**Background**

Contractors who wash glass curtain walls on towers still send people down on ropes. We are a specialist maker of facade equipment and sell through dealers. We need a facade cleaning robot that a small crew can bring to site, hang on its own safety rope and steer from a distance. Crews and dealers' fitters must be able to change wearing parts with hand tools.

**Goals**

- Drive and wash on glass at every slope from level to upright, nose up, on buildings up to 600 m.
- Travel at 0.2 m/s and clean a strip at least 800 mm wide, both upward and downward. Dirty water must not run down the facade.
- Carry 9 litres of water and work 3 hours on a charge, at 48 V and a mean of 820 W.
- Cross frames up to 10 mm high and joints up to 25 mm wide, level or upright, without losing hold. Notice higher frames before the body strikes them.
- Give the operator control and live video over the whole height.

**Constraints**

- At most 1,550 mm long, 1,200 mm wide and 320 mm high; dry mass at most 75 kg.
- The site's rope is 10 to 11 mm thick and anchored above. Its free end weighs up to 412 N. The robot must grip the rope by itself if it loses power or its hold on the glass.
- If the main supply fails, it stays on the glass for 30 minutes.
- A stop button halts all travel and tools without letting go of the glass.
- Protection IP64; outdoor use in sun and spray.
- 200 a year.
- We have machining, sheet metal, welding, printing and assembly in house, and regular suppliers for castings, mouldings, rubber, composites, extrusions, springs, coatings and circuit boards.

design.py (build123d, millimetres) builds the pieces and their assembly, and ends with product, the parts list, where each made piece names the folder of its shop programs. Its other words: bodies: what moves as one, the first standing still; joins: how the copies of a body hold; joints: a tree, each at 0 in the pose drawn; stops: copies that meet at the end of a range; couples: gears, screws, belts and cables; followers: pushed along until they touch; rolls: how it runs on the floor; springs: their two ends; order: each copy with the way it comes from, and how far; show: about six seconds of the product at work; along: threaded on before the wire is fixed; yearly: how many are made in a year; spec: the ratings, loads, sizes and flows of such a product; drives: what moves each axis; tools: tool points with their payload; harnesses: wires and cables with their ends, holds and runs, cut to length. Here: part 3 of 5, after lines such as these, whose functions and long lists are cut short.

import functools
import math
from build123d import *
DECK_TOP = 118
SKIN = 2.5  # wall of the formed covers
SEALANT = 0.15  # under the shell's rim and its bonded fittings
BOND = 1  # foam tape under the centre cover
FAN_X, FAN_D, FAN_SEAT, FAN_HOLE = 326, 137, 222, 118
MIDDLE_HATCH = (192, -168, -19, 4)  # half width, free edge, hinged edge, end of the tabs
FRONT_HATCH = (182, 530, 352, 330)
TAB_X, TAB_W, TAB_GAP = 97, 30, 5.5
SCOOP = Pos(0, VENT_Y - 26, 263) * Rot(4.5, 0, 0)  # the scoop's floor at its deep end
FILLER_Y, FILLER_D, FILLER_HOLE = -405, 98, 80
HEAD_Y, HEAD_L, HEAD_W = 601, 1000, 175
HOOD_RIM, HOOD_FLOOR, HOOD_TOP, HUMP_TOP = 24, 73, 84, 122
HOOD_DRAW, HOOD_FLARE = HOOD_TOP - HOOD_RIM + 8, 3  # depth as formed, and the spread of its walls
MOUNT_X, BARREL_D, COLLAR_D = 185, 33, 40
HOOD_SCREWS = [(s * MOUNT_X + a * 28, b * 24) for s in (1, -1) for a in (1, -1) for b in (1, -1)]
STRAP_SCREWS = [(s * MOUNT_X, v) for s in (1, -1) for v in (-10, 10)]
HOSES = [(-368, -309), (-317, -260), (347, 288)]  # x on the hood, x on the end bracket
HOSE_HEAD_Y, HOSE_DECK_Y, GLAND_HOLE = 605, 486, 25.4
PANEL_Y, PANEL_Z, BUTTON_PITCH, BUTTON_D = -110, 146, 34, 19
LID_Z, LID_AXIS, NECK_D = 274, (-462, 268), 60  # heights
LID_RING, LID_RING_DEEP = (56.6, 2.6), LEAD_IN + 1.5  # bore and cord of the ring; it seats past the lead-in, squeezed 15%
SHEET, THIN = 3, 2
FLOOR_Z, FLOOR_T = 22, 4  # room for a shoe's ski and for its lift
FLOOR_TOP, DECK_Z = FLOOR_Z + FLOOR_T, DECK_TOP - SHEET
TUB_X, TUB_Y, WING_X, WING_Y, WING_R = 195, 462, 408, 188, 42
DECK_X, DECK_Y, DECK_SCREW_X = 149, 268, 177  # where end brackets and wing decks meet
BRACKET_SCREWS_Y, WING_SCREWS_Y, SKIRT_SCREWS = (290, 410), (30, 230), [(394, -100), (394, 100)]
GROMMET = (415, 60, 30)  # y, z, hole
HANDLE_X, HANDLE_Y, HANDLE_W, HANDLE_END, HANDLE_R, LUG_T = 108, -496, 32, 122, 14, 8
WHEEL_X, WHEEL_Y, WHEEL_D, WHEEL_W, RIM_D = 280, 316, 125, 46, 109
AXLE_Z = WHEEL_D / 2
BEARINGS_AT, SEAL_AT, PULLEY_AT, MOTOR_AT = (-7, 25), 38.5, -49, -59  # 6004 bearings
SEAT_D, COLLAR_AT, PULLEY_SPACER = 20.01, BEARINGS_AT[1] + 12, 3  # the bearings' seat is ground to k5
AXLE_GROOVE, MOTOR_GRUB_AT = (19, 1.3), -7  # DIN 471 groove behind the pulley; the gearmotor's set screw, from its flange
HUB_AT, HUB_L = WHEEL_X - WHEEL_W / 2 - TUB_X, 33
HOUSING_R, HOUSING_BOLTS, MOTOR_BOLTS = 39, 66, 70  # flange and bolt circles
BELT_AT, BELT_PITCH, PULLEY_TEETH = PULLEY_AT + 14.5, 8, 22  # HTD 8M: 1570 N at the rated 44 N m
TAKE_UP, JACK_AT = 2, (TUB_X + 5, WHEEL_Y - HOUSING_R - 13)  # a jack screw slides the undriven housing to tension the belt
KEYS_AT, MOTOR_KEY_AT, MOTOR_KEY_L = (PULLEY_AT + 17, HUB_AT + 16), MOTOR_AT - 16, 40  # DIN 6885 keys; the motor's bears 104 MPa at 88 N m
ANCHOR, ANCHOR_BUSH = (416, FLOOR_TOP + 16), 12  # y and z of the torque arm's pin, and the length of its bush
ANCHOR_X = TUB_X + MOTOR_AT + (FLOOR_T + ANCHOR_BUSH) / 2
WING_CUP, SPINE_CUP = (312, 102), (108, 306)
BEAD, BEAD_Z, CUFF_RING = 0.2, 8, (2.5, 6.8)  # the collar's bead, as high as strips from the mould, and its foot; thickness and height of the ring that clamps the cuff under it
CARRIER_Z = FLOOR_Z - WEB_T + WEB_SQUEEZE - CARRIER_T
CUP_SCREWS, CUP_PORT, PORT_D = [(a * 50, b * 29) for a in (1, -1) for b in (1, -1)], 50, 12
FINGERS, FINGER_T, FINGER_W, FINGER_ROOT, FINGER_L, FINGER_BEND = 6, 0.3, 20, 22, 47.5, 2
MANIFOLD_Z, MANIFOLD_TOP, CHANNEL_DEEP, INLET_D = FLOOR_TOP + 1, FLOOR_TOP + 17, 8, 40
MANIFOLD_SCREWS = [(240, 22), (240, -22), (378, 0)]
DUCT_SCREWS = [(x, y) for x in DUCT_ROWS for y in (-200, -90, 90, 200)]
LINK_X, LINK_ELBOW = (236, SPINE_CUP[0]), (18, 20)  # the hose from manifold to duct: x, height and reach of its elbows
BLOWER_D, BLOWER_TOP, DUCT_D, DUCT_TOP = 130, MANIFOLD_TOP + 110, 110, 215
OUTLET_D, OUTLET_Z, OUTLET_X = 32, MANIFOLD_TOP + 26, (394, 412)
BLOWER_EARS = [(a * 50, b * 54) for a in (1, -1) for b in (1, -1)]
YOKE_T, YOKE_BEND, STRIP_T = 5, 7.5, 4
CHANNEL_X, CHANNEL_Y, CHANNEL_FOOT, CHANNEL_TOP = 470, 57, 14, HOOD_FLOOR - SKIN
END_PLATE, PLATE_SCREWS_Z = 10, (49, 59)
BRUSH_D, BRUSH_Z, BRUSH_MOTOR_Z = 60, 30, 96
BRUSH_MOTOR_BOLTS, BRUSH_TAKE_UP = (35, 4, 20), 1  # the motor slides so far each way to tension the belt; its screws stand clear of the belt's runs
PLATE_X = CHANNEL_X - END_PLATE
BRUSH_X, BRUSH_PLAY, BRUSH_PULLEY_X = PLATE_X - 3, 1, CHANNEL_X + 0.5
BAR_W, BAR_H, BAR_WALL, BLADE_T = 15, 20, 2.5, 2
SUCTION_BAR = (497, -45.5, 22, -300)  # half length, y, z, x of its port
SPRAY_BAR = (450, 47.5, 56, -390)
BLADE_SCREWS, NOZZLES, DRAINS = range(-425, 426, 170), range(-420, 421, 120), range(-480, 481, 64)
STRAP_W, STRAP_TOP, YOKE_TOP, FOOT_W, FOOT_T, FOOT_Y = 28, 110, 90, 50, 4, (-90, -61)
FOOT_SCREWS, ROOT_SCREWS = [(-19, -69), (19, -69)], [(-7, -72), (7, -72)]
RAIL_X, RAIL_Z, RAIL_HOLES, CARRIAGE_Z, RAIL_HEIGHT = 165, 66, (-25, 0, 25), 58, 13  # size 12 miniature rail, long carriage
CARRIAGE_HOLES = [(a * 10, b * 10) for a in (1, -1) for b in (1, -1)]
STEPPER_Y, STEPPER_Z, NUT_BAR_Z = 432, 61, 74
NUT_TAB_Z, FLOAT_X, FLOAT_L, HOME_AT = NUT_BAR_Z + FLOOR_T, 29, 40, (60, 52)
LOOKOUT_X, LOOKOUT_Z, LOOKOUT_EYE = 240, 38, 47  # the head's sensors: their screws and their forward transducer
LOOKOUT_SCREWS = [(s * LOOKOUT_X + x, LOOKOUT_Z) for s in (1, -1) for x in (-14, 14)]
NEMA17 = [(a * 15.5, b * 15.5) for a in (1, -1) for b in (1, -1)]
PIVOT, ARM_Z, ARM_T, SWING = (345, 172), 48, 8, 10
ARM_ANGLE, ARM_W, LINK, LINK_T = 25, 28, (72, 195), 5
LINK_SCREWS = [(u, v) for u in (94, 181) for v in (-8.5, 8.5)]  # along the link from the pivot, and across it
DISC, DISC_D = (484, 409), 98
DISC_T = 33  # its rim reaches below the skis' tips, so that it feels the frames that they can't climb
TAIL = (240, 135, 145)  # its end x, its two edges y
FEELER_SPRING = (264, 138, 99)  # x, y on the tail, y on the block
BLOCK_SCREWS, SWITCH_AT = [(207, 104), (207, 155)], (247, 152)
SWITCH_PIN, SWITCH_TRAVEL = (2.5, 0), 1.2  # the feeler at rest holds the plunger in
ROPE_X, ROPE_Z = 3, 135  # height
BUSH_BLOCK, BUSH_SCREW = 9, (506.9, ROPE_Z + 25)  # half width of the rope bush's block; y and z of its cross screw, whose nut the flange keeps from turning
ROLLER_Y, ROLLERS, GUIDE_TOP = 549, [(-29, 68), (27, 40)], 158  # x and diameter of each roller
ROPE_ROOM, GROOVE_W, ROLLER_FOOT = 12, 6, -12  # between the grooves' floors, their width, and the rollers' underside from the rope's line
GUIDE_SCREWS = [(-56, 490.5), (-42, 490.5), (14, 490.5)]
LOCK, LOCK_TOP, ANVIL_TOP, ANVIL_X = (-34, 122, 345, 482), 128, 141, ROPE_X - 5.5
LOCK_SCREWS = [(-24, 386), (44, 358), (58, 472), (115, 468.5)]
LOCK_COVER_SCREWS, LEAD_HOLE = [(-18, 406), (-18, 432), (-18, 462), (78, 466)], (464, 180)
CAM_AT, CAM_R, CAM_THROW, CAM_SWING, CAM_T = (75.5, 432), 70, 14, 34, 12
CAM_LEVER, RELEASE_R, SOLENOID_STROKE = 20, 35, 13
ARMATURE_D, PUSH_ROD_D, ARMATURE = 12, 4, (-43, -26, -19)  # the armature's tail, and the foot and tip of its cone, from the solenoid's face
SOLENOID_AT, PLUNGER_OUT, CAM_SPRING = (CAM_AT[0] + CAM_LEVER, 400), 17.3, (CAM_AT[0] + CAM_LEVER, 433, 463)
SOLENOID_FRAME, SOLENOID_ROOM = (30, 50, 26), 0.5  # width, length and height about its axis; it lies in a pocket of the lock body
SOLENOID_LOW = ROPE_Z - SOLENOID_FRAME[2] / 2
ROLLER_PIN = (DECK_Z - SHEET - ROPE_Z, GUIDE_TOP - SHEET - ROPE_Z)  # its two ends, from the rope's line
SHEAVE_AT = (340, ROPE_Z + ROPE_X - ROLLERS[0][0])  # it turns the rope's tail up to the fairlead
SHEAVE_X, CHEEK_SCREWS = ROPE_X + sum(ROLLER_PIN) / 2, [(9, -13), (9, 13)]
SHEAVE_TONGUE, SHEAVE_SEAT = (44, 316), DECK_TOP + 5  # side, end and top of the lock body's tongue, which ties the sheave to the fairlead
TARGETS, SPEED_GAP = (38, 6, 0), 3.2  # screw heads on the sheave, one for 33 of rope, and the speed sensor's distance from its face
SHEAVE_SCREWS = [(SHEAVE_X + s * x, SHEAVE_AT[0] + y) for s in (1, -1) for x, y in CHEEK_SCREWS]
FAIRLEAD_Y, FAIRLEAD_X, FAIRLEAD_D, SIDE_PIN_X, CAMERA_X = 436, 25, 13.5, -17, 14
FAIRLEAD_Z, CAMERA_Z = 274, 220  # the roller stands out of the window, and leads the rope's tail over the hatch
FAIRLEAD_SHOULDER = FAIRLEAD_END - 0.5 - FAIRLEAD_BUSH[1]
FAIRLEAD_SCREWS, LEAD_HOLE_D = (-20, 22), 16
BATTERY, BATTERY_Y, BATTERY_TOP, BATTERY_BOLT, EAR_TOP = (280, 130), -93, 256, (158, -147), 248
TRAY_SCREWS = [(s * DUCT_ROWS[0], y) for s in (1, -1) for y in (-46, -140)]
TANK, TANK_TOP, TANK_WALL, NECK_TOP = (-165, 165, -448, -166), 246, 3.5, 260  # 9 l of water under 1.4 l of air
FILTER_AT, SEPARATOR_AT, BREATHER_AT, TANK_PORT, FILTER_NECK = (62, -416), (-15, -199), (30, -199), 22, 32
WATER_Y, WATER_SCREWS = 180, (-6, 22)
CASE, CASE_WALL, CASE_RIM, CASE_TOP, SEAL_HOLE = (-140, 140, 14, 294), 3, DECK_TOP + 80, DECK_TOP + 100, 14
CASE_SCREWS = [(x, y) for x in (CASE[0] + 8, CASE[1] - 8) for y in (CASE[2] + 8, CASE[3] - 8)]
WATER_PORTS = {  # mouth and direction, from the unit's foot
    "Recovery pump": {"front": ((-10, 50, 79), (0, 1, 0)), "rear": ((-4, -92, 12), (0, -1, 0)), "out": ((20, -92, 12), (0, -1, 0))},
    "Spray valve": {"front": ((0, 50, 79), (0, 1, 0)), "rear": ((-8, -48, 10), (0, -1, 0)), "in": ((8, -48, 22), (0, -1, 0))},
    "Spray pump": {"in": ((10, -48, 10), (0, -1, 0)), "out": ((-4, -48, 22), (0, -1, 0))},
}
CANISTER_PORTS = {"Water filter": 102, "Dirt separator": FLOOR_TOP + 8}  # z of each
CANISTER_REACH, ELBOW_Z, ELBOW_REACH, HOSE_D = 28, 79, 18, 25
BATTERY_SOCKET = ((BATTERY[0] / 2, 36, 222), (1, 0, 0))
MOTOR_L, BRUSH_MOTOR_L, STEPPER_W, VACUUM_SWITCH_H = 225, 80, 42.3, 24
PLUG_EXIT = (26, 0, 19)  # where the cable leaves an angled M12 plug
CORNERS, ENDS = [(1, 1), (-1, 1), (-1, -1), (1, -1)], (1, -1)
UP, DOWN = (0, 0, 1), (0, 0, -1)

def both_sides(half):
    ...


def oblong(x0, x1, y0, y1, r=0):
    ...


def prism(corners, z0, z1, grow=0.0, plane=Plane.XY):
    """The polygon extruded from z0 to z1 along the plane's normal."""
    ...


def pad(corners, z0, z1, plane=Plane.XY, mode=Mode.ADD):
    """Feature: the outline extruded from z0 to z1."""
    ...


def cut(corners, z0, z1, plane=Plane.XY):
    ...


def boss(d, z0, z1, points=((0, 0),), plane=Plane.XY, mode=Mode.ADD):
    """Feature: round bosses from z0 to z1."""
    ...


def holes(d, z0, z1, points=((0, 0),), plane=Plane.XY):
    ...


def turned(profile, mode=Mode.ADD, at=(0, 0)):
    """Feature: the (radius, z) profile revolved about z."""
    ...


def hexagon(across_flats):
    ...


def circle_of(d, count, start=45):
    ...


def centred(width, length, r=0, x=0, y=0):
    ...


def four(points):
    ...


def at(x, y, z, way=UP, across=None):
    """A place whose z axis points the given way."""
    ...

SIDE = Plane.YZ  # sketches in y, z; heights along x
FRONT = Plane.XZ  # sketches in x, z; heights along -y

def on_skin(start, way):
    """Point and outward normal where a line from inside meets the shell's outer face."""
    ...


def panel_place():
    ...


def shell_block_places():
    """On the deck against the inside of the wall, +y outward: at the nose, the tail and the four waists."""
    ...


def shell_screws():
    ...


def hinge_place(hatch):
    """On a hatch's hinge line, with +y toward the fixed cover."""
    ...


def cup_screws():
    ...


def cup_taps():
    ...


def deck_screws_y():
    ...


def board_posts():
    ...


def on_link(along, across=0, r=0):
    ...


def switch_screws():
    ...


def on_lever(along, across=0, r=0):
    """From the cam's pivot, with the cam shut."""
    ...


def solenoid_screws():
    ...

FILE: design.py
def link_elbow():
    """Push-in swivel elbow; the hose leaves along +x."""
    high, reach = LINK_ELBOW
    with BuildPart() as part:
        boss(12, -7, 0)
        pad(hexagon(17), 0, 6)
        boss(15, 6, high)
        boss(19, -9, reach, [(0, high)], SIDE)
        holes(7, -7, high)
        holes(7.5, -4.5, reach, [(0, high)], SIDE)
    return part.part


def vacuum_switch():
    with BuildPart() as part:
        boss(5, -3.8, 0)
        pad(hexagon(13), 0, 6)
        boss(12.5, 6, VACUUM_SWITCH_H)
        holes(2, -3.8, 0)
    return part.part


def brush_motor():
    with BuildPart() as part:
        turned([(0, -BRUSH_MOTOR_L), (21, -BRUSH_MOTOR_L, 2), (21, -32), (20, -32), (20, -30), (21, -30), (21, 0), (12.48, 0), (12.48, 2), (4.05, 2), (4.05, -12), (0, -12)])
        holes(3, -8, 0, circle_of(*BRUSH_MOTOR_BOLTS))
        for place in MOTOR_SOCKETS:
            holes(12, -9.5, 0, plane=Plane(place))
    return part.part


def motor_plug():
    with BuildPart() as part:
        turned([(0, -8), (6, -8), (6, 0), (7.5, 0), (7.5, 11), (6.5, 11), (6.5, PLUG_EXIT[2] + 7, 2), (0, PLUG_EXIT[2] + 7)])
        boss(10, 0, PLUG_EXIT[0], [PLUG_EXIT[1:]], SIDE)
    return part.part


def brush_motor_shaft():
    with BuildPart() as part:
        boss(8, -11.9, 26)
        cut(oblong(3.5, 5, -4, 4), 6, 26)
    return part.part


def brush():
    """Twelve rows of nylon bristles on an aluminium tube, which 50 N bow by 0.4. Its end plugs are slotted, so that it drops off its stubs when two screws are out."""
    rows = [p for k in range(12) for p in (circle_of(34, 1, 30 * k - 11)[0], circle_of(BRUSH_D, 1, 30 * k - 9)[0], circle_of(BRUSH_D, 1, 30 * k)[0], circle_of(BRUSH_D, 1, 30 * k + 9)[0], circle_of(34, 1, 30 * k + 11)[0])]
    with BuildPart() as part:
        boss(30, BRUSH_PLAY - BRUSH_X, BRUSH_X - BRUSH_PLAY)
        pad(rows, 14 - BRUSH_X, BRUSH_X - 14)
        for s in ENDS:
            cut([(-6, -6.02, 6), (40, -6.02), (40, 6.02), (-6, 6.02, 6)], *sorted((s * BRUSH_X, s * (BRUSH_X - 32))))
            cut(oblong(-20, -11, -15, 15), *sorted((s * BRUSH_X, s * (BRUSH_X - 14))))
            cut(centred(4.5, 4.5 + 2 * BRUSH_PLAY, 2.25, 0, s * (BRUSH_X - 7)), -12, 0, SIDE)
    return part.part


def bar_plug():
    with BuildPart() as part:
        pad(centred(BAR_H - 2 * BAR_WALL + 0.08, BAR_W - 2 * BAR_WALL + 0.08), -9, 0)
        pad(centred(BAR_H, BAR_W, 1), 0, 2)
    return part.part


def nozzle():
    with BuildPart() as part:
        boss(5, -4, 0)
        pad(hexagon(8), 0, 5)
        boss(6, 5, 8)
        holes(1.5, -4, 8)
    return part.part


def long_elbow(bar_z, tube):
    """Push-in elbow on a long stem; the tube leaves along +x."""
    high = ELBOW_Z - bar_z - BAR_H / 2
    with BuildPart() as part:
        boss(8, -4, high)
        boss(8.8, 0, high)
        boss(tube + 5, -6, ELBOW_REACH, [(0, high)], SIDE)
        holes(5, -4, high)
        holes(tube - 2, -2, ELBOW_REACH, [(0, high)], SIDE)
    return part.part


def rail():
    with BuildPart() as part:
        pad(both_sides([(6, 0), (6, 4.5), (5, 5.5), (6, 6.5), (6, 8)]), -37.5, 37.5, FRONT)
        holes(3.5, 0, 8, [(0, y) for y in RAIL_HOLES])
        holes(6, 3.5, 8, [(0, y) for y in RAIL_HOLES])
    return part.part


def carriage():
    with BuildPart() as part:
        pad(both_sides([(6.03, 8.03), (6.03, 6.5), (5.04, 5.5), (6.03, 4.5), (6.03, 3), (13.5, 3), (13.5, RAIL_HEIGHT)]), -22.7, 22.7, FRONT)
        holes(3, RAIL_HEIGHT - 4, RAIL_HEIGHT, CARRIAGE_HOLES)
    return part.part


def stepper():
    with BuildPart() as part:
        pad(centred(STEPPER_W, STEPPER_W), -34, 0)
        chamfer(part.edges().filter_by(Axis.Z), 4.5)
        boss(22, 0, 2)
        holes(8.1, -20, 2)
        holes(3, -4.5, 0, NEMA17)
    return part.part


def lead_nut():  # Tr8 x 2, self-locking; nut and screw are drawn plain
    with BuildPart() as part:
        boss(25, -3.5, 0)
        boss(10.2, 0, 9)
        holes(8.1, -3.5, 9)
        holes(3, -3.5, 0, [(s * 9.5, 0) for s in ENDS])
    return part.part


def microswitch():
    with BuildPart() as part:
        pad(oblong(-10, 10, -5, 5.5, 0.5), -3.2, 3.2)
        holes(2.5, -5.5, -4, [SWITCH_PIN], FRONT)
        holes(3.7, -4, SWITCH_TRAVEL - 3, [SWITCH_PIN], FRONT)
        holes(2.4, -4, 4, [(s * 4.75, -2) for s in ENDS])
    return part.part


def switch_plunger():
    with BuildPart() as part:
        boss(2.4, TAIL[2] - SWITCH_AT[1], SWITCH_TRAVEL - 4, [SWITCH_PIN], FRONT)
        boss(3.6, SWITCH_TRAVEL - 4, SWITCH_TRAVEL - 3, [SWITCH_PIN], FRONT)
    return part.part


def edge_sensor():
    """Hangs under z = 0, with its transducer looking at the glass."""
    with BuildPart() as part:
        pad(oblong(-14, 14, -32, 8, 2), -12, 0)
        boss(14, -14, -12, [(0, -21)])
        holes(4.5, -12, 0, [(v, 0) for _, v in LINK_SCREWS[2:]])
    return part.part

def head_sensor():
    """Its back on y = 0; one transducer looks at the glass, and one ahead."""
    with BuildPart() as part:
        pad(oblong(-20, 20, 0, 20, 2), LOOKOUT_Z - 6, LOOKOUT_EYE + 10)
        boss(14, LOOKOUT_Z - 8, LOOKOUT_Z - 6, [(0, 12)])
        boss(14, -23, -20, [(0, LOOKOUT_EYE)], FRONT)
        holes(3.4, -20, 0, [(x - LOOKOUT_X, z) for x, z in LOOKOUT_SCREWS[:2]], FRONT)
    return part.part


def solenoid():
    """Its front face on y = 0, its ear on z = 0."""
    (tail, foot, tip), (width, length, high), axis, low = ARMATURE, SOLENOID_FRAME, [(0, ROPE_Z - LOCK_TOP)], SOLENOID_LOW - LOCK_TOP
    with BuildPart() as part:
        pad(oblong(-width / 2, width / 2, -length, 0), low, low + high)
        pad(oblong(-28, -width / 2, -length, -16), 0, 2)
        holes(PUSH_ROD_D + 0.1, 0, -tail, axis, FRONT)
        holes(ARMATURE_D + 0.2, -foot - SOLENOID_STROKE, -tail, axis, FRONT)
        with Locations(at(0, (foot + tip) / 2 + SOLENOID_STROKE, ROPE_Z - LOCK_TOP, (0, 1, 0))):
            Cone(ARMATURE_D / 2, PUSH_ROD_D / 2, tip - foot, mode=Mode.SUBTRACT)
        holes(4.5, 0, 2, [(x - SOLENOID_AT[0], y - SOLENOID_AT[1]) for x, y in solenoid_screws()])
    return part.part


def plunger():
    (tail, foot, tip), r, stem = ARMATURE, ARMATURE_D / 2, PUSH_ROD_D / 2
    with BuildPart() as part:
        turned([(0, tail), (r, tail), (r, foot), (stem, tip), (stem, 1), (4, 1), (4, PLUNGER_OUT, 3), (0, PLUNGER_OUT)])
    return part.part


def camera():
    with BuildPart() as part:
        pad(oblong(-10, 10, -20, 0, 2), -20, 6)
        boss(14, 6, 12, [(0, -10)])
        holes(9, 10.5, 12, [(0, -10)])
        holes(4, 0, 8, [(0, 0), (0, -12)], FRONT)
    return part.part


def socket(plug, point, way):
    """Feature: the recess for a sealed round plug, with its middle pin."""
    d, deep = {"M8": (8.2, 7.5), "M23": (23.2, 12.5)}[plug]
    mouth = Plane(at(*point, way))
    holes(d, -deep, 0, plane=mouth)
    boss(1.5, -deep, -0.5, plane=mouth)


def battery():
    foot = MANIFOLD_TOP + THIN
    with BuildPart() as part:
        pad(centred(*BATTERY, 8), foot + 4, BATTERY_TOP)
        fillet(part.edges().group_by(Axis.Z)[-1], 4)
        pad(oblong(-135, 135, -36, 36, 4), foot, foot + 4)
        cut(centred(104, 80, 10), BATTERY_TOP - 22, BATTERY_TOP)  # 32 of finger room under the handle
        pad(both_sides([(50, BATTERY_TOP + 10, 3), (54, BATTERY_TOP), (66, BATTERY_TOP), (58, BATTERY_TOP + 16, 6)]), -11, 11, FRONT)  # handle
        bolts = [(s * BATTERY_BOLT[0], BATTERY_BOLT[1] - BATTERY_Y) for s in ENDS]
        for x, y in bolts:
            pad(oblong(*sorted((0.8 * x, 1.05 * x)), y - 10, y + 10, 4), DECK_TOP, EAR_TOP)
        holes(6.6, DECK_TOP, BATTERY_TOP, bolts)
        socket("M23", *BATTERY_SOCKET)
    return part.part


def eared_box(width, length, high, pitch, plug, place):
    """A sealed case with a screw ear at each end of x."""
    with BuildPart() as part:
        pad(centred(width, length, 4), 0, high)
        pad(centred(pitch + 12, 20, 3), 0, 3)
        holes(4.5, 0, 3, [(s * pitch / 2, 0) for s in ENDS])
        socket(plug, *place)
    return part.part


def case_half(z0, z1, hollow):
    """Features of the enclosure and its lid: the corner screws stand outside the sealed room."""
    pad(oblong(*CASE, 6), z0, z1)
    add(prism(oblong(*CASE, 6), *hollow, -CASE_WALL), mode=Mode.SUBTRACT)
    for x, y in CASE_SCREWS:
        pad(centred(12, 12, 3, x, y), z0, z1)


def board_case():
    """Ordered with its holes for the standoffs and the cable seals."""
    with BuildPart() as part:
        case_half(DECK_TOP, CASE_RIM, (DECK_TOP + CASE_WALL, CASE_RIM))
        holes(4, CASE_RIM - 12, CASE_RIM, CASE_SCREWS)
        holes(3.2, DECK_TOP, DECK_TOP + CASE_WALL, board_posts())
        for place in (place for name in SEALS for place in PLACES[name]):
            holes(SEAL_HOLE, 0, CASE_WALL, plane=Plane(place))
    return part.part


def case_lid():  # the gasket in its rim is left undrawn
    with BuildPart() as part:
        case_half(CASE_RIM, CASE_TOP, (CASE_RIM, CASE_TOP - CASE_WALL))
        holes(4.5, CASE_RIM, CASE_TOP, CASE_SCREWS)
    return part.part


SPIGOT = [(12, -2), (8.4, -2), (8.4, TANK_WALL + 2), (9.2, TANK_WALL + 2), (7.5, 10), (0, 10)]  # barbed, for a grommet of bore 16


def tank_plug():
    """Drawn tightened; z = 0 on the neck."""
    r = NECK_D / 2 - 7
    with BuildPart() as part:
        turned([(0, -12), (r - 1, -12), (r + 1.2, -7), (r + 0.5, -TANK_WALL), (r + 0.5, 0), (r + 4, 0), (r + 4, 2), (6, 2), (5, 9), (0, 9)])
        pad(both_sides([(5, 3), (18, 8, 2), (16, 15, 2), (4, 8)]), -1.5, 1.5, FRONT)
    return part.part


def canister(name):
    """Bulkhead housing: the tank plugs on its spigot, and its element comes out below, through the neck in the floor."""
    neck, top = FILTER_NECK / 2, DECK_TOP - 5
    with BuildPart() as part:
        turned([(0, FLOOR_Z - 4), (neck, FLOOR_Z - 4), (neck, FLOOR_TOP), (21, FLOOR_TOP), (21, top, 3), (12, top)] + [(r, DECK_TOP + z) for r, z in SPIGOT])
        boss(11, -CANISTER_REACH, 0, [(0, CANISTER_PORTS[name])], FRONT)
        turned([(0, 0), (13.5, 0), (13.5, FLOOR_TOP + 5), (18.5, FLOOR_TOP + 5), (18.5, top - 4), (5, top - 4), (5, DECK_TOP + 10), (0, DECK_TOP + 10)], Mode.SUBTRACT)
        holes(5, -CANISTER_REACH, 0, [(0, CANISTER_PORTS[name])], FRONT)
    return part.part


def canister_cap():
    """Its flange seals on the neck at z = 0; a coin turns it."""
    with BuildPart() as part:
        turned([(0, -12), (13.5, -12), (13.5, 0), (15.5, 0), (15.5, 2.5, 1), (0, 2.5)])
        cut(centred(20, 3), -1, 2.5)
    return part.part


def water_unit(name, width, motor, back=42):
    """A pump or valve block on a tapped foot, with its push-in ports."""
    with BuildPart() as part:
        pad(oblong(-width / 2, width / 2, -back, 44, 5), 0, 30)
        boss(motor, 30, 84, [(0, 7 - back / 2)])
        pad(oblong(-width / 2, width / 2, 16, 44, 5), 30, 86)
        holes(4, 0, 9, [(0, y) for y in WATER_SCREWS])
        for point, way in WATER_PORTS[name].values():
            plane = Plane(at(*point, way))
            boss(13, -10, 0, plane=plane)
            holes(4, -8, 0, plane=plane)
    return part.part


def button():
    with BuildPart() as part:
        turned([(0, -30), (BUTTON_D / 2, -30), (BUTTON_D / 2, 0), (11, 0), (10, 1.8), (7.5, 1.8), (7.5, 1), (7, 1), (7, 2), (0, 2)])
    return part.part


def slab(width, length, thick):
    with BuildPart() as part:
        pad(centred(width, length), 0, thick)
    return part.part


def tie_mount():
    """Adhesive base with a bridge; the bundle runs along x."""
    with BuildPart() as part:
        pad(centred(19, 19, 2), 0, 1.5)
        pad(centred(10, 6), 1.5, 5)
        cut(centred(6, 6), 1.5, 3.5)
    return part.part


# ---------------------------------------------------------------- places
def flat(points, z, way=UP):
    return [at(x, y, z, way) for x, y in points]


def within(frames, *places):
    return [frame * place for frame in frames for place in places]


def on_roof(*points):
    hits = [on_skin((s * x, y, DECK_TOP), UP) for x, y in points for s in ENDS]
    return [at(*point, normal, Vector(0, 1, 0).cross(normal)) for point, normal in hits]


HOME = [Location()]
TWICE = [Location(), Rot(0, 0, 180)]  # right then left, or front then rear
AXLES = [at(sx * TUB_X, sy * WHEEL_Y, AXLE_Z, (sx, 0, 0), UP) for sx, sy in CORNERS]
DRIVEN = AXLES[1::2]  # left front, right rear
HEAD_FRAMES = within(TWICE, Pos(0, HEAD_Y))
MOUNTS = within(HEAD_FRAMES, Pos(MOUNT_X), Pos(-MOUNT_X))
PLATES = [at(s * PLATE_X, e * HEAD_Y, 0, (s, 0, 0), (0, s, 0)) for e in ENDS for s in ENDS]
STUBS = [at(s * BRUSH_X, e * HEAD_Y, BRUSH_Z, (s, 0, 0), UP) for e in ENDS for s in ENDS]
RAILS = within(TWICE, *[at(s * RAIL_X, TUB_Y, RAIL_Z, (0, 1, 0), (-1, 0, 0)) for s in ENDS])
CARRIAGES = within(RAILS, Pos(0, CARRIAGE_Z - RAIL_Z))
ARMS = [at(sx * PIVOT[0], sy * PIVOT[1], ARM_Z, (0, 0, sx * sy), (sx, 0, 0)) for sx, sy in CORNERS]
HINGES = [hinge_place(MIDDLE_HATCH), hinge_place(FRONT_HATCH)]
CATCHES = on_roof((186, -151), (147, 432))
GLANDS = flat([(x, e * HOSE_DECK_Y) for e in ENDS for _, x in HOSES], DECK_TOP)
HEAD_GLANDS = flat([(x, e * HOSE_HEAD_Y) for e in ENDS for x, _ in HOSES], HUMP_TOP)
CUP_FRAMES = [Pos(x, y) * Rot(0, 0, 180 * (y < 0)) for x, y in four([WING_CUP, SPINE_CUP])]
DUCTS = [Location(), Pos(-2 * SPINE_CUP[0])]
ROLLER_FRAMES = flat([(x, ROLLER_Y) for x, _ in ROLLERS], ROPE_Z) + [at(ROPE_X, *SHEAVE_AT, (1, 0, 0))]
DECK_POINTS = [(s * DECK_SCREW_X, y) for s in ENDS for y in deck_screws_y()]
SKIRT_POINTS = [(s * x, y) for s in ENDS for x, y in SKIRT_SCREWS]
BAND_POINTS = [(s * DECK_SCREW_X, -BRACKET_SCREWS_Y[0]) for s in ENDS]
BOLT_POINTS = [(s * BATTERY_BOLT[0], BATTERY_BOLT[1]) for s in ENDS]
ARM_LOW, ARM_TOP = ARM_Z - ARM_T / 2, ARM_Z + ARM_T / 2


def on_heads(x, y, z, way=UP, across=None):
    """The same x on both heads; y counts away from the body."""
    return [at(x, e * (HEAD_Y + y), z, (way[0], e * way[1], way[2]), across) for e in ENDS]


def along_heads(places):
    return [place for end in zip(*places) for place in end]


def link_points(*places):
    return four([(PIVOT[0] + on_link(*place)[0], PIVOT[1] + on_link(*place)[1]) for place in places])


def elbow_places(bar_sizes, gland_x):
    _, y, z, x = bar_sizes
    return [at(x, e * (HEAD_Y + y), z + BAR_H / 2, UP, (gland_x - x, e * (HOSE_HEAD_Y - HEAD_Y - y), 0)) for e in ENDS]


def tapped(d, points, z0, z1, plane=Plane.XY, male=False, pitch=None):
    pitch = pitch or {3: 0.5, 4: 0.7, 5: 0.8, 6: 1, 8: 1.25}[d]
    return [{"male": male, "d": d, "pitch": pitch, "from": plane.from_local_coords((x, y, z0)), "to": plane.from_local_coords((x, y, z1))} for x, y in points]


def stud(d, length, pitch=None):
    return tapped(d, [(0, 0)], 0, -length, male=True, pitch=pitch)


# ---------------------------------------------------------------- parts list
PIECES, PLACES = {}, {}
BLUE, WHITE, BLACK, GREY = "#6f9cf0 plastic", "#e6e6e6 plastic", "#232323 plastic", "#484848 paint"
DARK, BLUE_PAINT, STEEL = "#2c2c2c paint", "#6f9cf0 paint", "stainless steel"
SHEET_ALLOY, BAR_ALLOY, STAINLESS, ACETAL, EPDM = "aluminium 5052-H32", "aluminium 6061-T6", "stainless steel 304", "acetal (POM)", "rubber EPDM"
FREE_STAINLESS, HARD_ALLOY = "stainless steel 303", "aluminium 7075-T6"


def made(name, material, finish, places, **more):
    PIECES[name], PLACES[name] = {"folder": name.lower().replace(" ", "_"), "material": material, "finish": finish, **more}, places


def bought(name, what, places, finish=None, grams=None, **more):
    PIECES[name], PLACES[name] = {key: value for key, value in {"bought": what, "finish": finish, "grams": grams, **more}.items() if value}, places


# shell
made("Shell", "ASA", BLUE, HOME)
made("Centre cover", "ASA", WHITE, HOME)
bought("Cover tape", "double-sided acrylic foam tape 10 x 50 x 1", on_roof((178, 315), (190, 220), (193, 130), (192, 30), (184, -205)) + within(on_roof((65, -358)), Rot(0, 0, 90)), "grey plastic", 0.3, material="foam")
made("Middle hatch", "ASA", WHITE, HOME)
made("Hatch pull", "ASA", BLACK, HOME)
made("Front hatch", "ASA", WHITE, HOME)
made("Right hinge leaf", "ASA", BLACK, within(HINGES, Pos(TAB_X)))
made("Left hinge leaf", "ASA", BLACK, within(HINGES, Pos(-TAB_X)))
made("Right hinge knuckle", "ASA", BLACK, within(HINGES, Pos(TAB_X)))
made("Left hinge knuckle", "ASA", BLACK, within(HINGES, Pos(-TAB_X)))
bought("Hinge pin", "coiled spring pin ISO 8750 3 x 50, stainless", within(HINGES, *[at(s * TAB_X - 25, 0, 0, (1, 0, 0)) for s in ENDS]), STEEL, 1.7)
made("Right middle stay", "ASA", BLACK, HOME)
made("Left middle stay", "ASA", BLACK, HOME)
made("Right front stay", "ASA", BLACK, HOME)
made("Left front stay", "ASA", BLACK, HOME)
bought("Hatch magnet", "neodymium block magnet 20 x 10 x 5, N45, epoxy coated", within(CATCHES, Pos(0, 0, -SKIN - SEALANT - 5)), "black paint", 7.5)
bought("Hatch keeper", "self-adhesive steel keeper plate 20 x 10 x 0.8", within(CATCHES, Pos(Z=0.12)), "zinc steel", 1.3)
made("Vent", "ASA", BLACK, [SCOOP * Pos(0, 26, BOND)])
bought("Vent membrane", "self-adhesive waterproof vent membrane on nylon, 140 x 30", within(PLACES["Vent"], Pos(Z=-10.3)), "black plastic", 1, material="PA6")
made("Fan cover", "ASA", BLACK, flat([(s * FAN_X, 0) for s in ENDS], FAN_SEAT + SEALANT))
made("Filler collar", "ASA", BLACK, HOME)
made("Filler lid", "ASA", BLACK, [Pos(0, FILLER_Y, LID_Z)])
bought("Lid pin", "coiled spring pin ISO 8750 3 x 55, stainless", [at(-27.5, *LID_AXIS, (1, 0, 0))], STEEL, 1.9)
bought("Lid seal", "ORING 56.6x2.6", [Pos(0, FILLER_Y, LID_Z - LID_RING_DEEP)])
made("Shell block", "ASA", BLACK, shell_block_places())
bought("Shell screw", "TAPPING 3.9x13", flat(shell_screws(), DECK_Z, DOWN))
made("Switch panel", "ASA", BLACK, [panel_place()])
bought("Power button", "sealed latching push button 19 mm, 60 V 3 A, 2 NO", [panel_place() * Pos(BUTTON_PITCH / 2, 0, SHEET)], "black steel", 20, threads=stud(BUTTON_D, 14, 1))
bought("Stop button", "sealed latching stop button 19 mm, 48 V 3 A, 1 NC", [panel_place() * Pos(-BUTTON_PITCH / 2, 0, SHEET)], "black steel", 20, threads=stud(BUTTON_D, 14, 1))
bought("Button nut", "panel nut M19 x 1", [panel_place() * Pos(s * BUTTON_PITCH / 2, 0, -SKIN - 3) for s in ENDS], STEEL, 3, threads=tapped(BUTTON_D, [(0, 0)], 0, 3, pitch=1))
made("Rope bush", "ASA", "#e6e2cc plastic", HOME)
bought("Bush screw", "ISO4762 M3x22", [at(ROPE_X - BUSH_BLOCK, *BUSH_SCREW, (-1, 0, 0))], STEEL)
bought("Bush nut", "ISO4032 M3", [at(ROPE_X + BUSH_BLOCK, *BUSH_SCREW, (1, 0, 0), UP)], STEEL)

# chassis
made("Floor", SHEET_ALLOY, GREY, HOME)
made("Side wall", SHEET_ALLOY, GREY, TWICE)
made("Wing skirt", SHEET_ALLOY, GREY, TWICE)
made("Lift shelf", SHEET_ALLOY, GREY, within(TWICE, Pos(0, STEPPER_Y, STEPPER_Z)))
made("Jack lug", SHEET_ALLOY, GREY, within(TWICE, at(*JACK_AT, AXLE_Z, (0, 1, 0))))
made("Anchor lug", SHEET_ALLOY, GREY, within(TWICE, at(-ANCHOR_X - LUG_T, 0, 0, (1, 0, 0), (0, 1, 0))))
made("Handle lug", SHEET_ALLOY, GREY, [at(s * HANDLE_X, HANDLE_Y, DECK_Z - LUG_T / 2, (0, 0, s), (s, 0, 0)) for s in ENDS])
made("Right wing deck", SHEET_ALLOY, DARK, HOME)
made("Left wing deck", SHEET_ALLOY, DARK, HOME)
made("Front bracket", SHEET_ALLOY, GREY, HOME)
made("Rear bracket", SHEET_ALLOY, GREY, HOME)
bought("Wall nut", "CLINCH M5", flat(DECK_POINTS, DECK_Z - SHEET, DOWN))
bought("Skirt nut", "CLINCH M5", flat(SKIRT_POINTS, DECK_Z - THIN, DOWN))
bought("Deck screw", "ISO7380 M5x10", flat([p for p in DECK_POINTS if p not in BAND_POINTS] + SKIRT_POINTS, DECK_TOP))
bought("Grommet", "rubber grommet for a 30 mm hole, bore 26", [at(sx * (TUB_X - SHEET), sy * GROMMET[0], GROMMET[1], (sx, 0, 0)) for sx in ENDS for sy in (1, 0, -1)], "black rubber", 4, material=EPDM)
made("Handle", BAR_ALLOY, GREY, [at(0, HANDLE_Y, DECK_TOP, (0, -1, 0))])
bought("Handle screw", "ISO7380 M8x25", flat([(s * HANDLE_X, HANDLE_Y) for s in ENDS], DECK_Z - LUG_T, DOWN))

# travel drive
GEARMOTOR = "brushless servo gearmotor 48 V 400 W, planetary gearbox 100:1, 44 N m, hollow shaft 20, with encoder, spring brake and CAN driver"
made("Bearing housing", BAR_ALLOY, "black anodised aluminium", AXLES)
bought("Housing screw", "ISO7380 M5x10", within(AXLES, *flat(circle_of(HOUSING_BOLTS, 4), -SHEET, DOWN)))
bought("Wheel bearing outer", "BEARING 6004", within(AXLES, *[Pos(Z=z) for z in BEARINGS_AT]))
bought("Wheel bearing inner", "BEARING 6004", PLACES["Wheel bearing outer"])
made("Outer spacer", BAR_ALLOY, "aluminium", within(AXLES, Pos(Z=BEARINGS_AT[0] + 12)))
made("Inner spacer", BAR_ALLOY, "aluminium", PLACES["Outer spacer"])
bought("Circlip", "internal circlip DIN 472, 42 x 1.75", within(AXLES, Pos(Z=BEARINGS_AT[0] - 1.8)), "black steel", 5, material="spring steel", flexible=True)
bought("Shaft seal", "radial shaft seal 25 x 35 x 7", within(AXLES, Pos(Z=SEAL_AT)), "black rubber", 7, material="rubber NBR")
made("Belt axle", FREE_STAINLESS, STEEL, AXLES[::2])
made("Drive axle", FREE_STAINLESS, STEEL, DRIVEN)
bought("Axle key", "parallel key DIN 6885 A 6 x 6 x 25", within(AXLES, *[Pos(6.5, 0, z) for z in KEYS_AT]), STEEL, 7)
bought("Motor key", "parallel key DIN 6885 A 6 x 6 x 40", within(DRIVEN, Pos(6.5, 0, MOTOR_KEY_AT)), STEEL, 11)
made("Pulley spacer", FREE_STAINLESS, STEEL, within(AXLES, Pos(Z=BEARINGS_AT[0] - PULLEY_SPACER)))
bought("Travel pulley", "timing pulley HTD 8M, 22 teeth, 25 mm belt, bore 20, keyway", within(PLACES["Pulley spacer"], at(0, 0, 0, DOWN)), "aluminium", 160)
bought("Axle circlip", "shaft circlip DIN 471 20 x 1.2, groove 19 x 1.3", within(AXLES, Pos(Z=PULLEY_AT - 1.25)), "black steel", 1.3, material="spring steel", flexible=True)
bought("Travel belt", "timing belt HTD 8M, polyurethane with steel cords, 25 wide, endless, 1440 long, 180 teeth", within(TWICE, at(TUB_X + BELT_AT, -WHEEL_Y, AXLE_Z, (1, 0, 0), (0, 1, 0))), "black rubber", 230, material="TPE")
bought("Jack screw", "ISO4026 M6x20", within(TWICE, at(JACK_AT[0], WHEEL_Y - HOUSING_R - 20, AXLE_Z, (0, -1, 0))))
bought("Travel motor", GEARMOTOR, within(DRIVEN, Pos(Z=MOTOR_AT)), "black paint", 2950, threads=tapped(5, circle_of(MOTOR_BOLTS, 4), 0, -10))
bought("Travel motor output", GEARMOTOR, PLACES["Travel motor"], "steel", 150, threads=tapped(5, [(0, MOTOR_GRUB_AT)], 17.5, 12.8, SIDE))
bought("Travel set screw", "ISO4026 M5x5", within(PLACES["Travel motor"], at(17.5, 0, MOTOR_GRUB_AT, (1, 0, 0))))  # on the key: it keeps the gearmotor on its axle
made("Torque arm", SHEET_ALLOY, "aluminium", PLACES["Travel motor"])
bought("Travel motor screw", "ISO7380 M5x12", within(PLACES["Travel motor"], *flat(circle_of(MOTOR_BOLTS, 4), FLOOR_T)))
bought("Anchor bush", "polyurethane mounting grommet for a 20 mm hole, bore 10, 12 long", within(PLACES["Travel motor"], Pos(ANCHOR[1] - AXLE_Z, ANCHOR[0] - WHEEL_Y)), "black rubber", 5, material="TPE")
bought("Anchor pin", "shoulder screw ISO 7379 10 x 12, M8, stainless", within(PLACES["Anchor lug"], Pos(*ANCHOR, LUG_T)), STEEL, 20, threads=stud(8, 13))
made("Wheel hub", BAR_ALLOY, "black anodised aluminium", within(AXLES, Pos(Z=HUB_AT)))
made("Tyre", "rubber NR", "black rubber", PLACES["Wheel hub"])
bought("Wheel washer", "shaft end washer 6.4 x 30 x 3", within(AXLES, Pos(Z=HUB_AT + HUB_L)), STEEL, 16)
bought("Wheel screw", "ISO7380 M6x16", within(AXLES, Pos(Z=HUB_AT + HUB_L + 3)))
made("Hub cap", "ASA", BLACK, within(AXLES, Pos(Z=HUB_AT + WHEEL_W)))

# suction
BLOWER = "brushless three-stage bypass vacuum blower motor for wet air, 36 to 55 V, 300 W, 22 kPa, 18000 rpm, with cooling fan, CAN driver and pressure sensor"
made("Suction diaphragm", EPDM, "black rubber", CUP_FRAMES)
made("Suction shoe", ACETAL, "white plastic", CUP_FRAMES)
# the ring squeezes the cuff with 94 N, which holds 28 N when wet; spring and shoe pull with 10 N at most
bought("Cuff ring", "endless garter spring boot clamp 2.5 x 0.5, stainless, 15 N at 177 inside", within(CUP_FRAMES, Pos(Z=CUFF_RING[1])), STEEL, 10, flexible=True)
made("Suction carrier", SHEET_ALLOY, "aluminium", within(CUP_FRAMES, Pos(Z=CARRIER_Z)))
made("Shoe spring", "stainless spring steel 301", STEEL, PLACES["Suction carrier"], flexible=True)
bought("Carrier nut", "CLINCH M4", flat(cup_screws(), FLOOR_TOP))
bought("Carrier screw", "ISO7380 M4x12", within(CUP_FRAMES, *flat(CUP_SCREWS, CARRIER_Z, DOWN), at(0, 0, CARRIER_Z - FINGER_T, DOWN)))
made("Duct gasket", "foam", "black rubber", within(DUCTS, Pos(Z=FLOOR_TOP)))
made("Air duct", ACETAL, "white plastic", DUCTS)
bought("Duct screw", "ISO7380 M4x16", within(DUCTS, *flat(DUCT_SCREWS, FLOOR_Z, DOWN)))
bought("Air elbow", "push-in swivel elbow M12 x 1.5 for 12 mm tube", within(TWICE, *[at(x, 0, MANIFOLD_TOP, UP, (-s, 0, 0)) for x, s in zip(LINK_X, ENDS)]), BLACK, 30, threads=stud(12, 7, 1.5))
bought("Vacuum switch", "miniature vacuum pressure switch M5, IP67, 30 V 0.1 A, closed beyond 16 kPa", flat(cup_taps(), FLOOR_TOP), "brass", 15, threads=stud(5, 3.8))
made("Manifold gasket", "foam", "black rubber", within(TWICE, Pos(Z=FLOOR_TOP)))  # closed-cell EPDM
made("Blower gasket", "foam", "black rubber", within(TWICE, Pos(FAN_X, 0, MANIFOLD_TOP)))
made("Manifold", ACETAL, "white plastic", TWICE)
bought("Manifold screw", "ISO7380 M5x16", within(TWICE, *flat(MANIFOLD_SCREWS, FLOOR_Z, DOWN)))
bought("Blower", BLOWER, within(TWICE, Pos(FAN_X, 0, MANIFOLD_TOP)), "zinc steel", 1300)
bought("Blower impeller", BLOWER, PLACES["Blower"], "aluminium", 200)
bought("Blower screw", "ISO7380 M5x16", within(PLACES["Blower"], *flat(BLOWER_EARS, 4)))
made("Exhaust duct", "PVC", "dark grey plastic", within(TWICE, Pos(FAN_X, 0, BLOWER_TOP)))
made("Outlet pipe", "PVC", "dark grey plastic", within(TWICE, at(OUTLET_X[0], 0, OUTLET_Z, (1, 0, 0))))

# head lifts
RAIL, STEPPER = "miniature profile rail 12, stainless, 75 long, with long carriage, 36 N m in pitch", "lead screw stepper motor NEMA 17 x 34, IP65, 1.3 A, 0.28 N m, Tr8 x 2, 46 long"
bought("Lift rail", RAIL, RAILS, STEEL, 48)
bought("Lift carriage", RAIL, CARRIAGES, STEEL, 54, threads=tapped(3, CARRIAGE_HOLES, RAIL_HEIGHT, RAIL_HEIGHT - 4))
bought("Rail screw", "ISO4762 M3x8", within(RAILS, *[Pos(0, y, 3.5) for y in RAIL_HOLES]))
made("Lift yoke", SHEET_ALLOY, DARK, HEAD_FRAMES)
bought("Yoke screw", "ISO7380 M3x8", within(CARRIAGES, *flat(CARRIAGE_HOLES, RAIL_HEIGHT + YOKE_T)))
bought("Lift motor", STEPPER, PLACES["Lift shelf"], "black paint", 220, threads=tapped(3, NEMA17, 0, -4.5))
bought("Lead screw", STEPPER, PLACES["Lift shelf"], STEEL, 25)
bought("Lead nut", STEPPER, within(TWICE, Pos(0, STEPPER_Y, NUT_BAR_Z)), "brass", 14, threads=tapped(3, [(s * 9.5, 0) for s in ENDS], 0, -3.5))
bought("Lift motor screw", "ISO7380 M3x8", within(PLACES["Lift shelf"], *flat(NEMA17, FLOOR_T)))
made("Nut bar", SHEET_ALLOY, "aluminium", PLACES["Lead nut"])
bought("Lead nut screw", "ISO7380 M3x8", within(PLACES["Lead nut"], *[Pos(s * 9.5, 0, FLOOR_T) for s in ENDS]))
bought("Float screw", "shoulder screw ISO 7379 6 x 40, M5, stainless", within(TWICE, *flat([(s * FLOAT_X, STEPPER_Y) for s in ENDS], NUT_TAB_Z, DOWN)), STEEL, 12, threads=stud(5, 9.5))
made("Float spring", STAINLESS, STEEL, within(PLACES["Float screw"], Pos(Z=FLOOR_T)))
PROXIMITY, SENSOR_NUT = "inductive proximity sensor M8 x 1, 24 V, 2 mm on all metals, NPN open collector, IP67", "sensor lock nut M8 x 1"
bought("Home sensor", PROXIMITY, within(TWICE, at(HOME_AT[0], TUB_Y + RAIL_HEIGHT - 1.2, HOME_AT[1], (0, 1, 0))), STEEL, 12, threads=stud(8, 30, 1))
bought("Sensor nut", SENSOR_NUT, within(TWICE, at(HOME_AT[0], TUB_Y - FLOOR_T, HOME_AT[1], (0, -1, 0))), STEEL, 2, threads=tapped(8, [(0, 0)], 0, 4, pitch=1))

# heads
BRUSH_MOTOR = "brushless planetary gear motor 42 mm, 48 V 60 W, 8:1, 375 rpm, 1.4 N m, IP65, with Hall sensors, CAN driver with four sensor inputs, and M12 sockets"
GLAND, GLAND_NUT = "conduit gland M25 x 1.5 for 25 mm hose", "gland lock nut M25 x 1.5"
made("Front hood", "ASA", BLUE, HEAD_FRAMES[:1])
made("Rear hood", "ASA", BLUE, HEAD_FRAMES[1:])
made("Hood bumper", EPDM, "black rubber", on_heads(-HEAD_L / 2 - 1 - HOOD_FLARE / 2, 0, HOOD_TOP - HOOD_DRAW / 2, (-HOOD_DRAW, 0, HOOD_FLARE)))
bought("Hood screw", "ISO7380 M3x6", within(HEAD_FRAMES, *flat(HOOD_SCREWS, HOOD_FLOOR)), "black steel")
made("Head channel", SHEET_ALLOY, DARK, HEAD_FRAMES)
bought("Channel nut", "CLINCH M4", within(HEAD_FRAMES, *flat(STRAP_SCREWS, CHANNEL_TOP - THIN, DOWN)))
bought("Hood nut", "CLINCH M3", within(HEAD_FRAMES, *flat(HOOD_SCREWS, CHANNEL_TOP - THIN, DOWN)))
made("End plate", BAR_ALLOY, "black anodised aluminium", PLATES)
bought("End plate screw", "ISO7380 M4x10", within(PLATES, *[at(s * CHANNEL_Y, z, END_PLATE / 2, (s, 0, 0)) for s in ENDS for z in PLATE_SCREWS_Z]))
bought("Brush bearing outer", "BEARING 6001", within(STUBS, Pos(Z=3)))
bought("Brush bearing inner", "BEARING 6001", PLACES["Brush bearing outer"])
bought("Brush", "roller brush 60 x 912, nylon bristles on an aluminium tube 30 x 2 with slotted end plugs", on_heads(0, 0, BRUSH_Z, (1, 0, 0), UP), "#303030 plastic", 1000, material="PA6")
made("Brush stub", FREE_STAINLESS, STEEL, STUBS)
bought("Brush screw", "ISO7380 M4x16", within(STUBS, at(-11, 0, -7, (-1, 0, 0))))
MOTOR_SOCKETS = [at(0, s * 21, 16 - BRUSH_MOTOR_L, (0, s, 0), DOWN) for s in ENDS]  # 4 pins for supply and CAN, 8 for the head's sensors
bought("Brush motor", BRUSH_MOTOR, [at(PLATE_X, e * HEAD_Y, BRUSH_MOTOR_Z, (1, 0, 0), (0, 0, e)) for e in ENDS], "black paint", 560,
       threads=tapped(3, circle_of(*BRUSH_MOTOR_BOLTS), 0, -8) + [thread for place in MOTOR_SOCKETS for thread in tapped(12, [(0, 0)], 0, -9.5, Plane(place), pitch=1)])
bought("Motor plug", "angled field-wired M12 x 1 plug with coupling nut, IP67, 4 or 8 pins", within(PLACES["Brush motor"], *MOTOR_SOCKETS), BLACK, 15, threads=stud(12, 8, 1))
bought("Brush motor shaft", BRUSH_MOTOR, on_heads(PLATE_X, 0, BRUSH_MOTOR_Z, (1, 0, 0), UP), "steel", 14)
bought("Brush motor screw", "ISO7380 M3x16", within(PLACES["Brush motor"], *flat(circle_of(*BRUSH_MOTOR_BOLTS), END_PLATE)))
SMALL_PULLEY = {"what": "timing pulley HTD 3M, 24 teeth, 6 mm belt, bore 8", "finish": "aluminium", "grams": 12, "threads": tapped(3, [(0, 3)], 8.5, 4, SIDE)}
bought("Brush pulley", places=on_heads(BRUSH_PULLEY_X, 0, BRUSH_Z, (1, 0, 0), UP), **SMALL_PULLEY)
bought("Motor pulley", places=on_heads(BRUSH_PULLEY_X, 0, BRUSH_MOTOR_Z, (1, 0, 0), UP), **SMALL_PULLEY)
bought("Brush set screw", "ISO4026 M3x5", within(PLACES["Brush pulley"], at(8.5, 0, 3, (1, 0, 0))))
bought("Motor set screw", "ISO4026 M3x5", within(PLACES["Motor pulley"], at(8.5, 0, 3, (1, 0, 0))))
bought("Brush belt", "timing belt HTD 3M, polyurethane with steel cords, 6 wide, endless, 204 long, 68 teeth", within(PLACES["Brush pulley"], Pos(Z=10.5)), "black rubber", 4, material="TPE")
made("Suction bar", "aluminium 6063-T6", "aluminium", on_heads(0, *SUCTION_BAR[1:3]))
made("Spray bar", "aluminium 6063-T6", DARK, on_heads(0, *SPRAY_BAR[1:3]))
bought("Suction bar plug", "tube plug 20 x 15", along_heads([on_heads(s * SUCTION_BAR[0], *SUCTION_BAR[1:3], (s, 0, 0)) for s in ENDS]), BLACK, 2, material="LDPE")
made("Spray bar cap", SHEET_ALLOY, DARK, along_heads([on_heads(s * SPRAY_BAR[0], *SPRAY_BAR[1:3], (s, 0, 0)) for s in ENDS]))
bought("Nozzle", "flat mist nozzle M5, stainless", along_heads([on_heads(x, SPRAY_BAR[1], SPRAY_BAR[2] - BAR_H / 2, DOWN) for x in NOZZLES]), STEEL, 3, threads=stud(5, 4))
bought("Suction elbow", "long push-in elbow M8 x 1 for 8 mm tube", elbow_places(SUCTION_BAR, HOSES[0][0]), BLACK, 18, threads=stud(8, 4, 1))
bought("Spray elbow", "long push-in elbow M8 x 1 for 6 mm tube", elbow_places(SPRAY_BAR, HOSES[1][0]), BLACK, 15, threads=stud(8, 4, 1))
made("Squeegee", EPDM, "black rubber", within(HEAD_FRAMES, at(0, SUCTION_BAR[1] - (BAR_W + BLADE_T) / 2, SUCTION_BAR[2], (0, -1, 0))))
made("Notched squeegee", EPDM, "black rubber", within(PLACES["Squeegee"], Pos(Z=-BAR_W - BLADE_T)))
made("Squeegee end", EPDM, "black rubber", within(HEAD_FRAMES, *[at(s * SUCTION_BAR[0], SUCTION_BAR[1], 0, (s, 0, 0), (0, s, 0)) for s in ENDS]))

made("Clamp strip", SHEET_ALLOY, "aluminium", within(HEAD_FRAMES, at(0, SUCTION_BAR[1] + (BAR_W + STRIP_T) / 2 + BLADE_T, SUCTION_BAR[2], (0, -1, 0))))
bought("Squeegee screw", "ISO7380 M4x25", within(HEAD_FRAMES, *[at(x, -CHANNEL_Y, SUCTION_BAR[2], (0, -1, 0)) for x in BLADE_SCREWS]))
bought("Head sensor", "twin ultrasonic proximity sensor 24 V, 20 to 300 mm, IP67", within(HEAD_FRAMES, *[Pos(s * LOOKOUT_X, CHANNEL_Y) for s in ENDS]), BLACK, 30)
bought("Head sensor nut", "CLINCH M3", within(HEAD_FRAMES, *[at(x, CHANNEL_Y - THIN, z, (0, -1, 0)) for x, z in LOOKOUT_SCREWS]))
bought("Head sensor screw", "ISO7380 M3x25", within(HEAD_FRAMES, *[at(x, CHANNEL_Y + 20, z, (0, 1, 0)) for x, z in LOOKOUT_SCREWS]))
made("Saddle", "ASA", BLACK, within(MOUNTS, Pos(Z=CHANNEL_TOP)))
made("Strap", BAR_ALLOY, BLUE_PAINT, within(MOUNTS, Location(SIDE)))
made("Strap cap", SHEET_ALLOY, BLUE_PAINT, within(MOUNTS, Pos(Z=STRAP_TOP)))
bought("Strap screw", "ISO7380 M4x45", within(HEAD_FRAMES, *flat(STRAP_SCREWS, STRAP_TOP + 1)), "black steel")
made("Strap foot", SHEET_ALLOY, DARK, within(MOUNTS, Pos(Z=YOKE_TOP)))
bought("Strap root screw", "ISO10642 M4x10", within(MOUNTS, *flat(ROOT_SCREWS, YOKE_TOP, DOWN)))
bought("Strap foot screw", "ISO7380 M4x10", within(MOUNTS, *flat(FOOT_SCREWS, YOKE_TOP + FOOT_T)), "black steel")
bought("Head gland", GLAND, HEAD_GLANDS, BLACK, 16, material="PA6", threads=stud(25, 9, 1.5))
bought("Head gland nut", GLAND_NUT, within(HEAD_GLANDS, Pos(Z=-SKIN - 5)), BLACK, 3, material="PA6", threads=tapped(25, [(0, 0)], 0, 5, pitch=1.5))
bought("Deck gland", GLAND, GLANDS, BLACK, 16, material="PA6", threads=stud(25, 9, 1.5))
bought("Deck gland nut", GLAND_NUT, within(GLANDS, Pos(Z=-SHEET - 5)), BLACK, 3, material="PA6", threads=tapped(25, [(0, 0)], 0, 5, pitch=1.5))

# feelers
MICROSWITCH = "sealed subminiature microswitch 30 V 3 A, with leads"
made("Feeler post", HARD_ALLOY, "aluminium", flat(four([PIVOT]), FLOOR_TOP))
bought("Post screw", "ISO10642 M5x12", flat(four([PIVOT]), FLOOR_Z, DOWN))
bought("Pivot washer", "large washer ISO 7094 M5", flat(four([PIVOT]), ARM_TOP + 0.1), STEEL, 3)
bought("Pivot screw", "ISO7380 M5x10", within(PLACES["Pivot washer"], Pos(Z=2)))
bought("Feeler bush", "flanged polymer bush 12 x 14 x 9", flat(four([PIVOT]), ARM_LOW - 1), "grey plastic", 1, material=ACETAL)
made("Feeler root", HARD_ALLOY, DARK, ARMS)
made("Feeler link", HARD_ALLOY, DARK, [Pos(Z=(ARM_T + LINK_T) / 2) * arm for arm in ARMS])
made("Feeler head", HARD_ALLOY, DARK, ARMS)
bought("Link screw", "ISO7380 M4x12", flat(link_points(*LINK_SCREWS[:2]), ARM_LOW, DOWN), "black steel")
bought("Edge sensor", "ultrasonic proximity sensor 24 V, 20 to 150 mm, NPN open collector, IP67", [at(x, y, ARM_LOW) * Rot(0, 0, 90 - 90 * sy - sx * sy * ARM_ANGLE) for (x, y), (sx, sy) in zip(link_points(LINK_SCREWS[2][:1]), CORNERS)], BLACK, 20)
bought("Sensor screw", "ISO7380 M4x25", flat(link_points(*LINK_SCREWS[2:]), ARM_LOW - 12, DOWN), "black steel")
made("Disc spindle", FREE_STAINLESS, STEEL, flat(four([DISC]), ARM_LOW))
made("Feeler disc", ACETAL, "#2c2c2c plastic", flat(four([DISC]), ARM_LOW - 0.5 - DISC_T))
bought("Spindle washer", "large washer ISO 7093 M4", flat(four([DISC]), ARM_TOP), "black steel", 1)
bought("Spindle screw", "ISO7380 M4x10", flat(four([DISC]), ARM_TOP + 1), "black steel")
bought("Wing screw", "wing screw M4 x 50, stainless", [at(sx * (DISC[0] - 53.9), sy * DISC[1], ARM_Z, (-sx, 0, 0), (0, 1, 0)) for sx, sy in CORNERS], STEEL, 7, threads=stud(4, 50))
made("Right feeler block", "ASA", BLACK, TWICE)
made("Left feeler block", "ASA", BLACK, TWICE)
bought("Block screw", "TAPPING 3.9x13", flat(four(BLOCK_SCREWS), FLOOR_Z, DOWN))
made("Feeler spring", STAINLESS, STEEL, [at(sx * FEELER_SPRING[0], sy * FEELER_SPRING[1], ARM_Z, (0, -sy, 0)) for sx, sy in CORNERS])
bought("Feeler switch", MICROSWITCH, [at(sx * SWITCH_AT[0], sy * SWITCH_AT[1], ARM_Z, (0, 0, -sx * sy), (sx, 0, 0)) for sx, sy in CORNERS], BLACK, 4)
bought("Switch plunger", MICROSWITCH, PLACES["Feeler switch"], "red plastic", 0.1)
bought("Switch screw", "TAPPING 2.2x13", flat(four(switch_screws()), ARM_Z + 3.2))

# rope gear
SOLENOID = "push solenoid with built-in economiser, 24 V, holds with 12 W in continuous duty, pulls in with 3 A for 0.3 s, stroke 13, 20 N, conical armature of stainless 430F"
made("Guide bracket", STAINLESS, "#ece8e6 paint", HOME)
made("Guide cheek", STAINLESS, DARK, [Pos(Z=DECK_Z - 2 * SHEET)])
bought("Guide screw", "ISO7380 M5x16", flat(GUIDE_SCREWS, DECK_TOP))
bought("Guide nut", "ISO7040 M5", flat(GUIDE_SCREWS, DECK_Z - 2 * SHEET, DOWN))
made("Sheave cheek", SHEET_ALLOY, "aluminium", within([Pos(SHEAVE_X, SHEAVE_AT[0], SHEAVE_SEAT)], *TWICE))
bought("Cheek nut", "CLINCH M5", flat(SHEAVE_SCREWS, DECK_Z, DOWN))
bought("Cheek screw", "ISO7380 M5x16", flat(SHEAVE_SCREWS, SHEAVE_SEAT + SHEET))
made("Large rope roller", ACETAL, "white plastic", ROLLER_FRAMES[::2])
made("Small rope roller", ACETAL, "white plastic", ROLLER_FRAMES[1:2])
made("Roller pin", FREE_STAINLESS, STEEL, ROLLER_FRAMES)
bought("Roller screw", "ISO7380 M5x12", within(ROLLER_FRAMES, at(0, 0, ROLLER_PIN[0] - SHEET, DOWN), Pos(Z=ROLLER_PIN[1] + SHEET)), STEEL)
bought("Target screw", "ISO7380 M4x8", within(ROLLER_FRAMES[2:], *flat(circle_of(*TARGETS), ROLLER_FOOT, DOWN)))
bought("Speed sensor", PROXIMITY, [at(ROPE_X + ROLLER_FOOT - SPEED_GAP, SHEAVE_AT[0], SHEAVE_AT[1] - TARGETS[0] / 2, (1, 0, 0))], STEEL, 12, threads=stud(8, 30, 1))
bought("Speed sensor nut", SENSOR_NUT, within(PLACES["Speed sensor"], at(0, 0, ROLLER_PIN[0] - SHEET - ROLLER_FOOT + SPEED_GAP, DOWN)), STEEL, 2, threads=tapped(8, [(0, 0)], 0, 4, pitch=1))
made("Lock body", HARD_ALLOY, "black anodised aluminium", HOME)
bought("Lock nut", "CLINCH M6", flat(LOCK_SCREWS, DECK_Z, DOWN))
bought("Lock screw", "ISO4762 M6x20", flat(LOCK_SCREWS, LOCK_TOP))
made("Rope cam", "stainless steel 420", STEEL, [Pos(*CAM_AT, LOCK_TOP + 0.5)])
bought("Release pin", "shoulder screw ISO 7379 6 x 25, M5, stainless", within(PLACES["Rope cam"], Pos(*on_lever(RELEASE_R)[:2], CAM_T)), STEEL, 9, threads=stud(5, 9.5))
made("Lock cover", "stainless steel 420", DARK, HOME)  # hardened and tempered to a yield of 650 MPa
bought("Lock cover screw", "ISO7380 M5x12", flat(LOCK_COVER_SCREWS, ANVIL_TOP + SHEET))
bought("Cam pivot", "shoulder screw ISO 7379 10 x 16, M8, 12.9, zinc flake coated", [Pos(*CAM_AT, LOCK_TOP)], "black steel", 22, threads=stud(8, 13))
made("Cam spring", STAINLESS, STEEL, [at(*CAM_SPRING[:2], ROPE_Z, (0, 1, 0))])
bought("Lock solenoid", SOLENOID, [Pos(*SOLENOID_AT, LOCK_TOP)], "zinc steel", 190)
bought("Solenoid plunger", SOLENOID, [at(*SOLENOID_AT, ROPE_Z, (0, 1, 0))], STEEL, 30)
bought("Solenoid screw", "ISO7380 M4x8", flat(solenoid_screws(), LOCK_TOP + 2))
made("Fairlead bracket", STAINLESS, DARK, HOME)
bought("Lead grommet", "rubber grommet for a 16 mm hole, bore 12", [at(-FAIRLEAD_X, *LEAD_HOLE, (-1, 0, 0))], "black rubber", 1, material=EPDM)
bought("Fairlead screw", "ISO7380 M4x8", [at(x, LOCK[3] + THIN, ROPE_Z, (0, 1, 0)) for x in FAIRLEAD_SCREWS])
made("Fairlead roller", FREE_STAINLESS, "chrome", [at(0, FAIRLEAD_Y, FAIRLEAD_Z, (1, 0, 0))])
bought("Fairlead bush", "wrapped bronze bush with PTFE lining, ISO 3547, 6 x 8 x 10", within(PLACES["Fairlead roller"], *[at(0, 0, s * FAIRLEAD_SHOULDER, (0, 0, s)) for s in ENDS]), "bronze", 1.6)
bought("Fairlead axle", "round spacer 6 x 50, tapped M3 at both ends, stainless", within(PLACES["Fairlead roller"], Pos(Z=-FAIRLEAD_X)), STEEL, 10,
       threads=tapped(3, [(0, 0)], 0, 9) + tapped(3, [(0, 0)], 2 * FAIRLEAD_X, 2 * FAIRLEAD_X - 9))
bought("Fairlead axle screw", "ISO7380 M3x8", [at(s * (FAIRLEAD_X + THIN), FAIRLEAD_Y, FAIRLEAD_Z, (s, 0, 0)) for s in ENDS], STEEL)
made("Fairlead pin", FREE_STAINLESS, "chrome", [at(SIDE_PIN_X, LOCK[3], CAMERA_Z, (0, -1, 0))])
bought("Camera", "sealed HD camera 5 V 1 W, 20 x 20", [Pos(CAMERA_X, LOCK[3], CAMERA_Z)], "dark grey paint", 25, threads=tapped(4, [(0, 0), (0, -12)], 0, 8, FRONT))
bought("Camera screw", "ISO7380 M4x8", [at(x, LOCK[3] + THIN, CAMERA_Z - z, (0, 1, 0)) for x, z in ((SIDE_PIN_X, 0), (CAMERA_X, 0), (CAMERA_X, 12))])

# supply, water and control
made("Battery tray", SHEET_ALLOY, "aluminium", [Pos(0, BATTERY_Y, MANIFOLD_TOP)])
bought("Tray screw", "ISO7380 M5x12", flat(TRAY_SCREWS, MANIFOLD_TOP + THIN))
bought("Battery", "lithium battery pack 48 V 54 Ah, IP65, with protection board, thermistor, 50 A fuse, precharge, remote switch and M23 socket", [Pos(0, BATTERY_Y)], "dark grey plastic", 14800)
bought("Battery nut", "CLINCH M6", flat(BOLT_POINTS, DECK_Z, DOWN))
bought("Battery bolt", "wing screw M6 x 140, stainless", [at(x, y, EAR_TOP, UP, (0, 1, 0)) for x, y in BOLT_POINTS], STEEL, 38, threads=stud(6, 140))
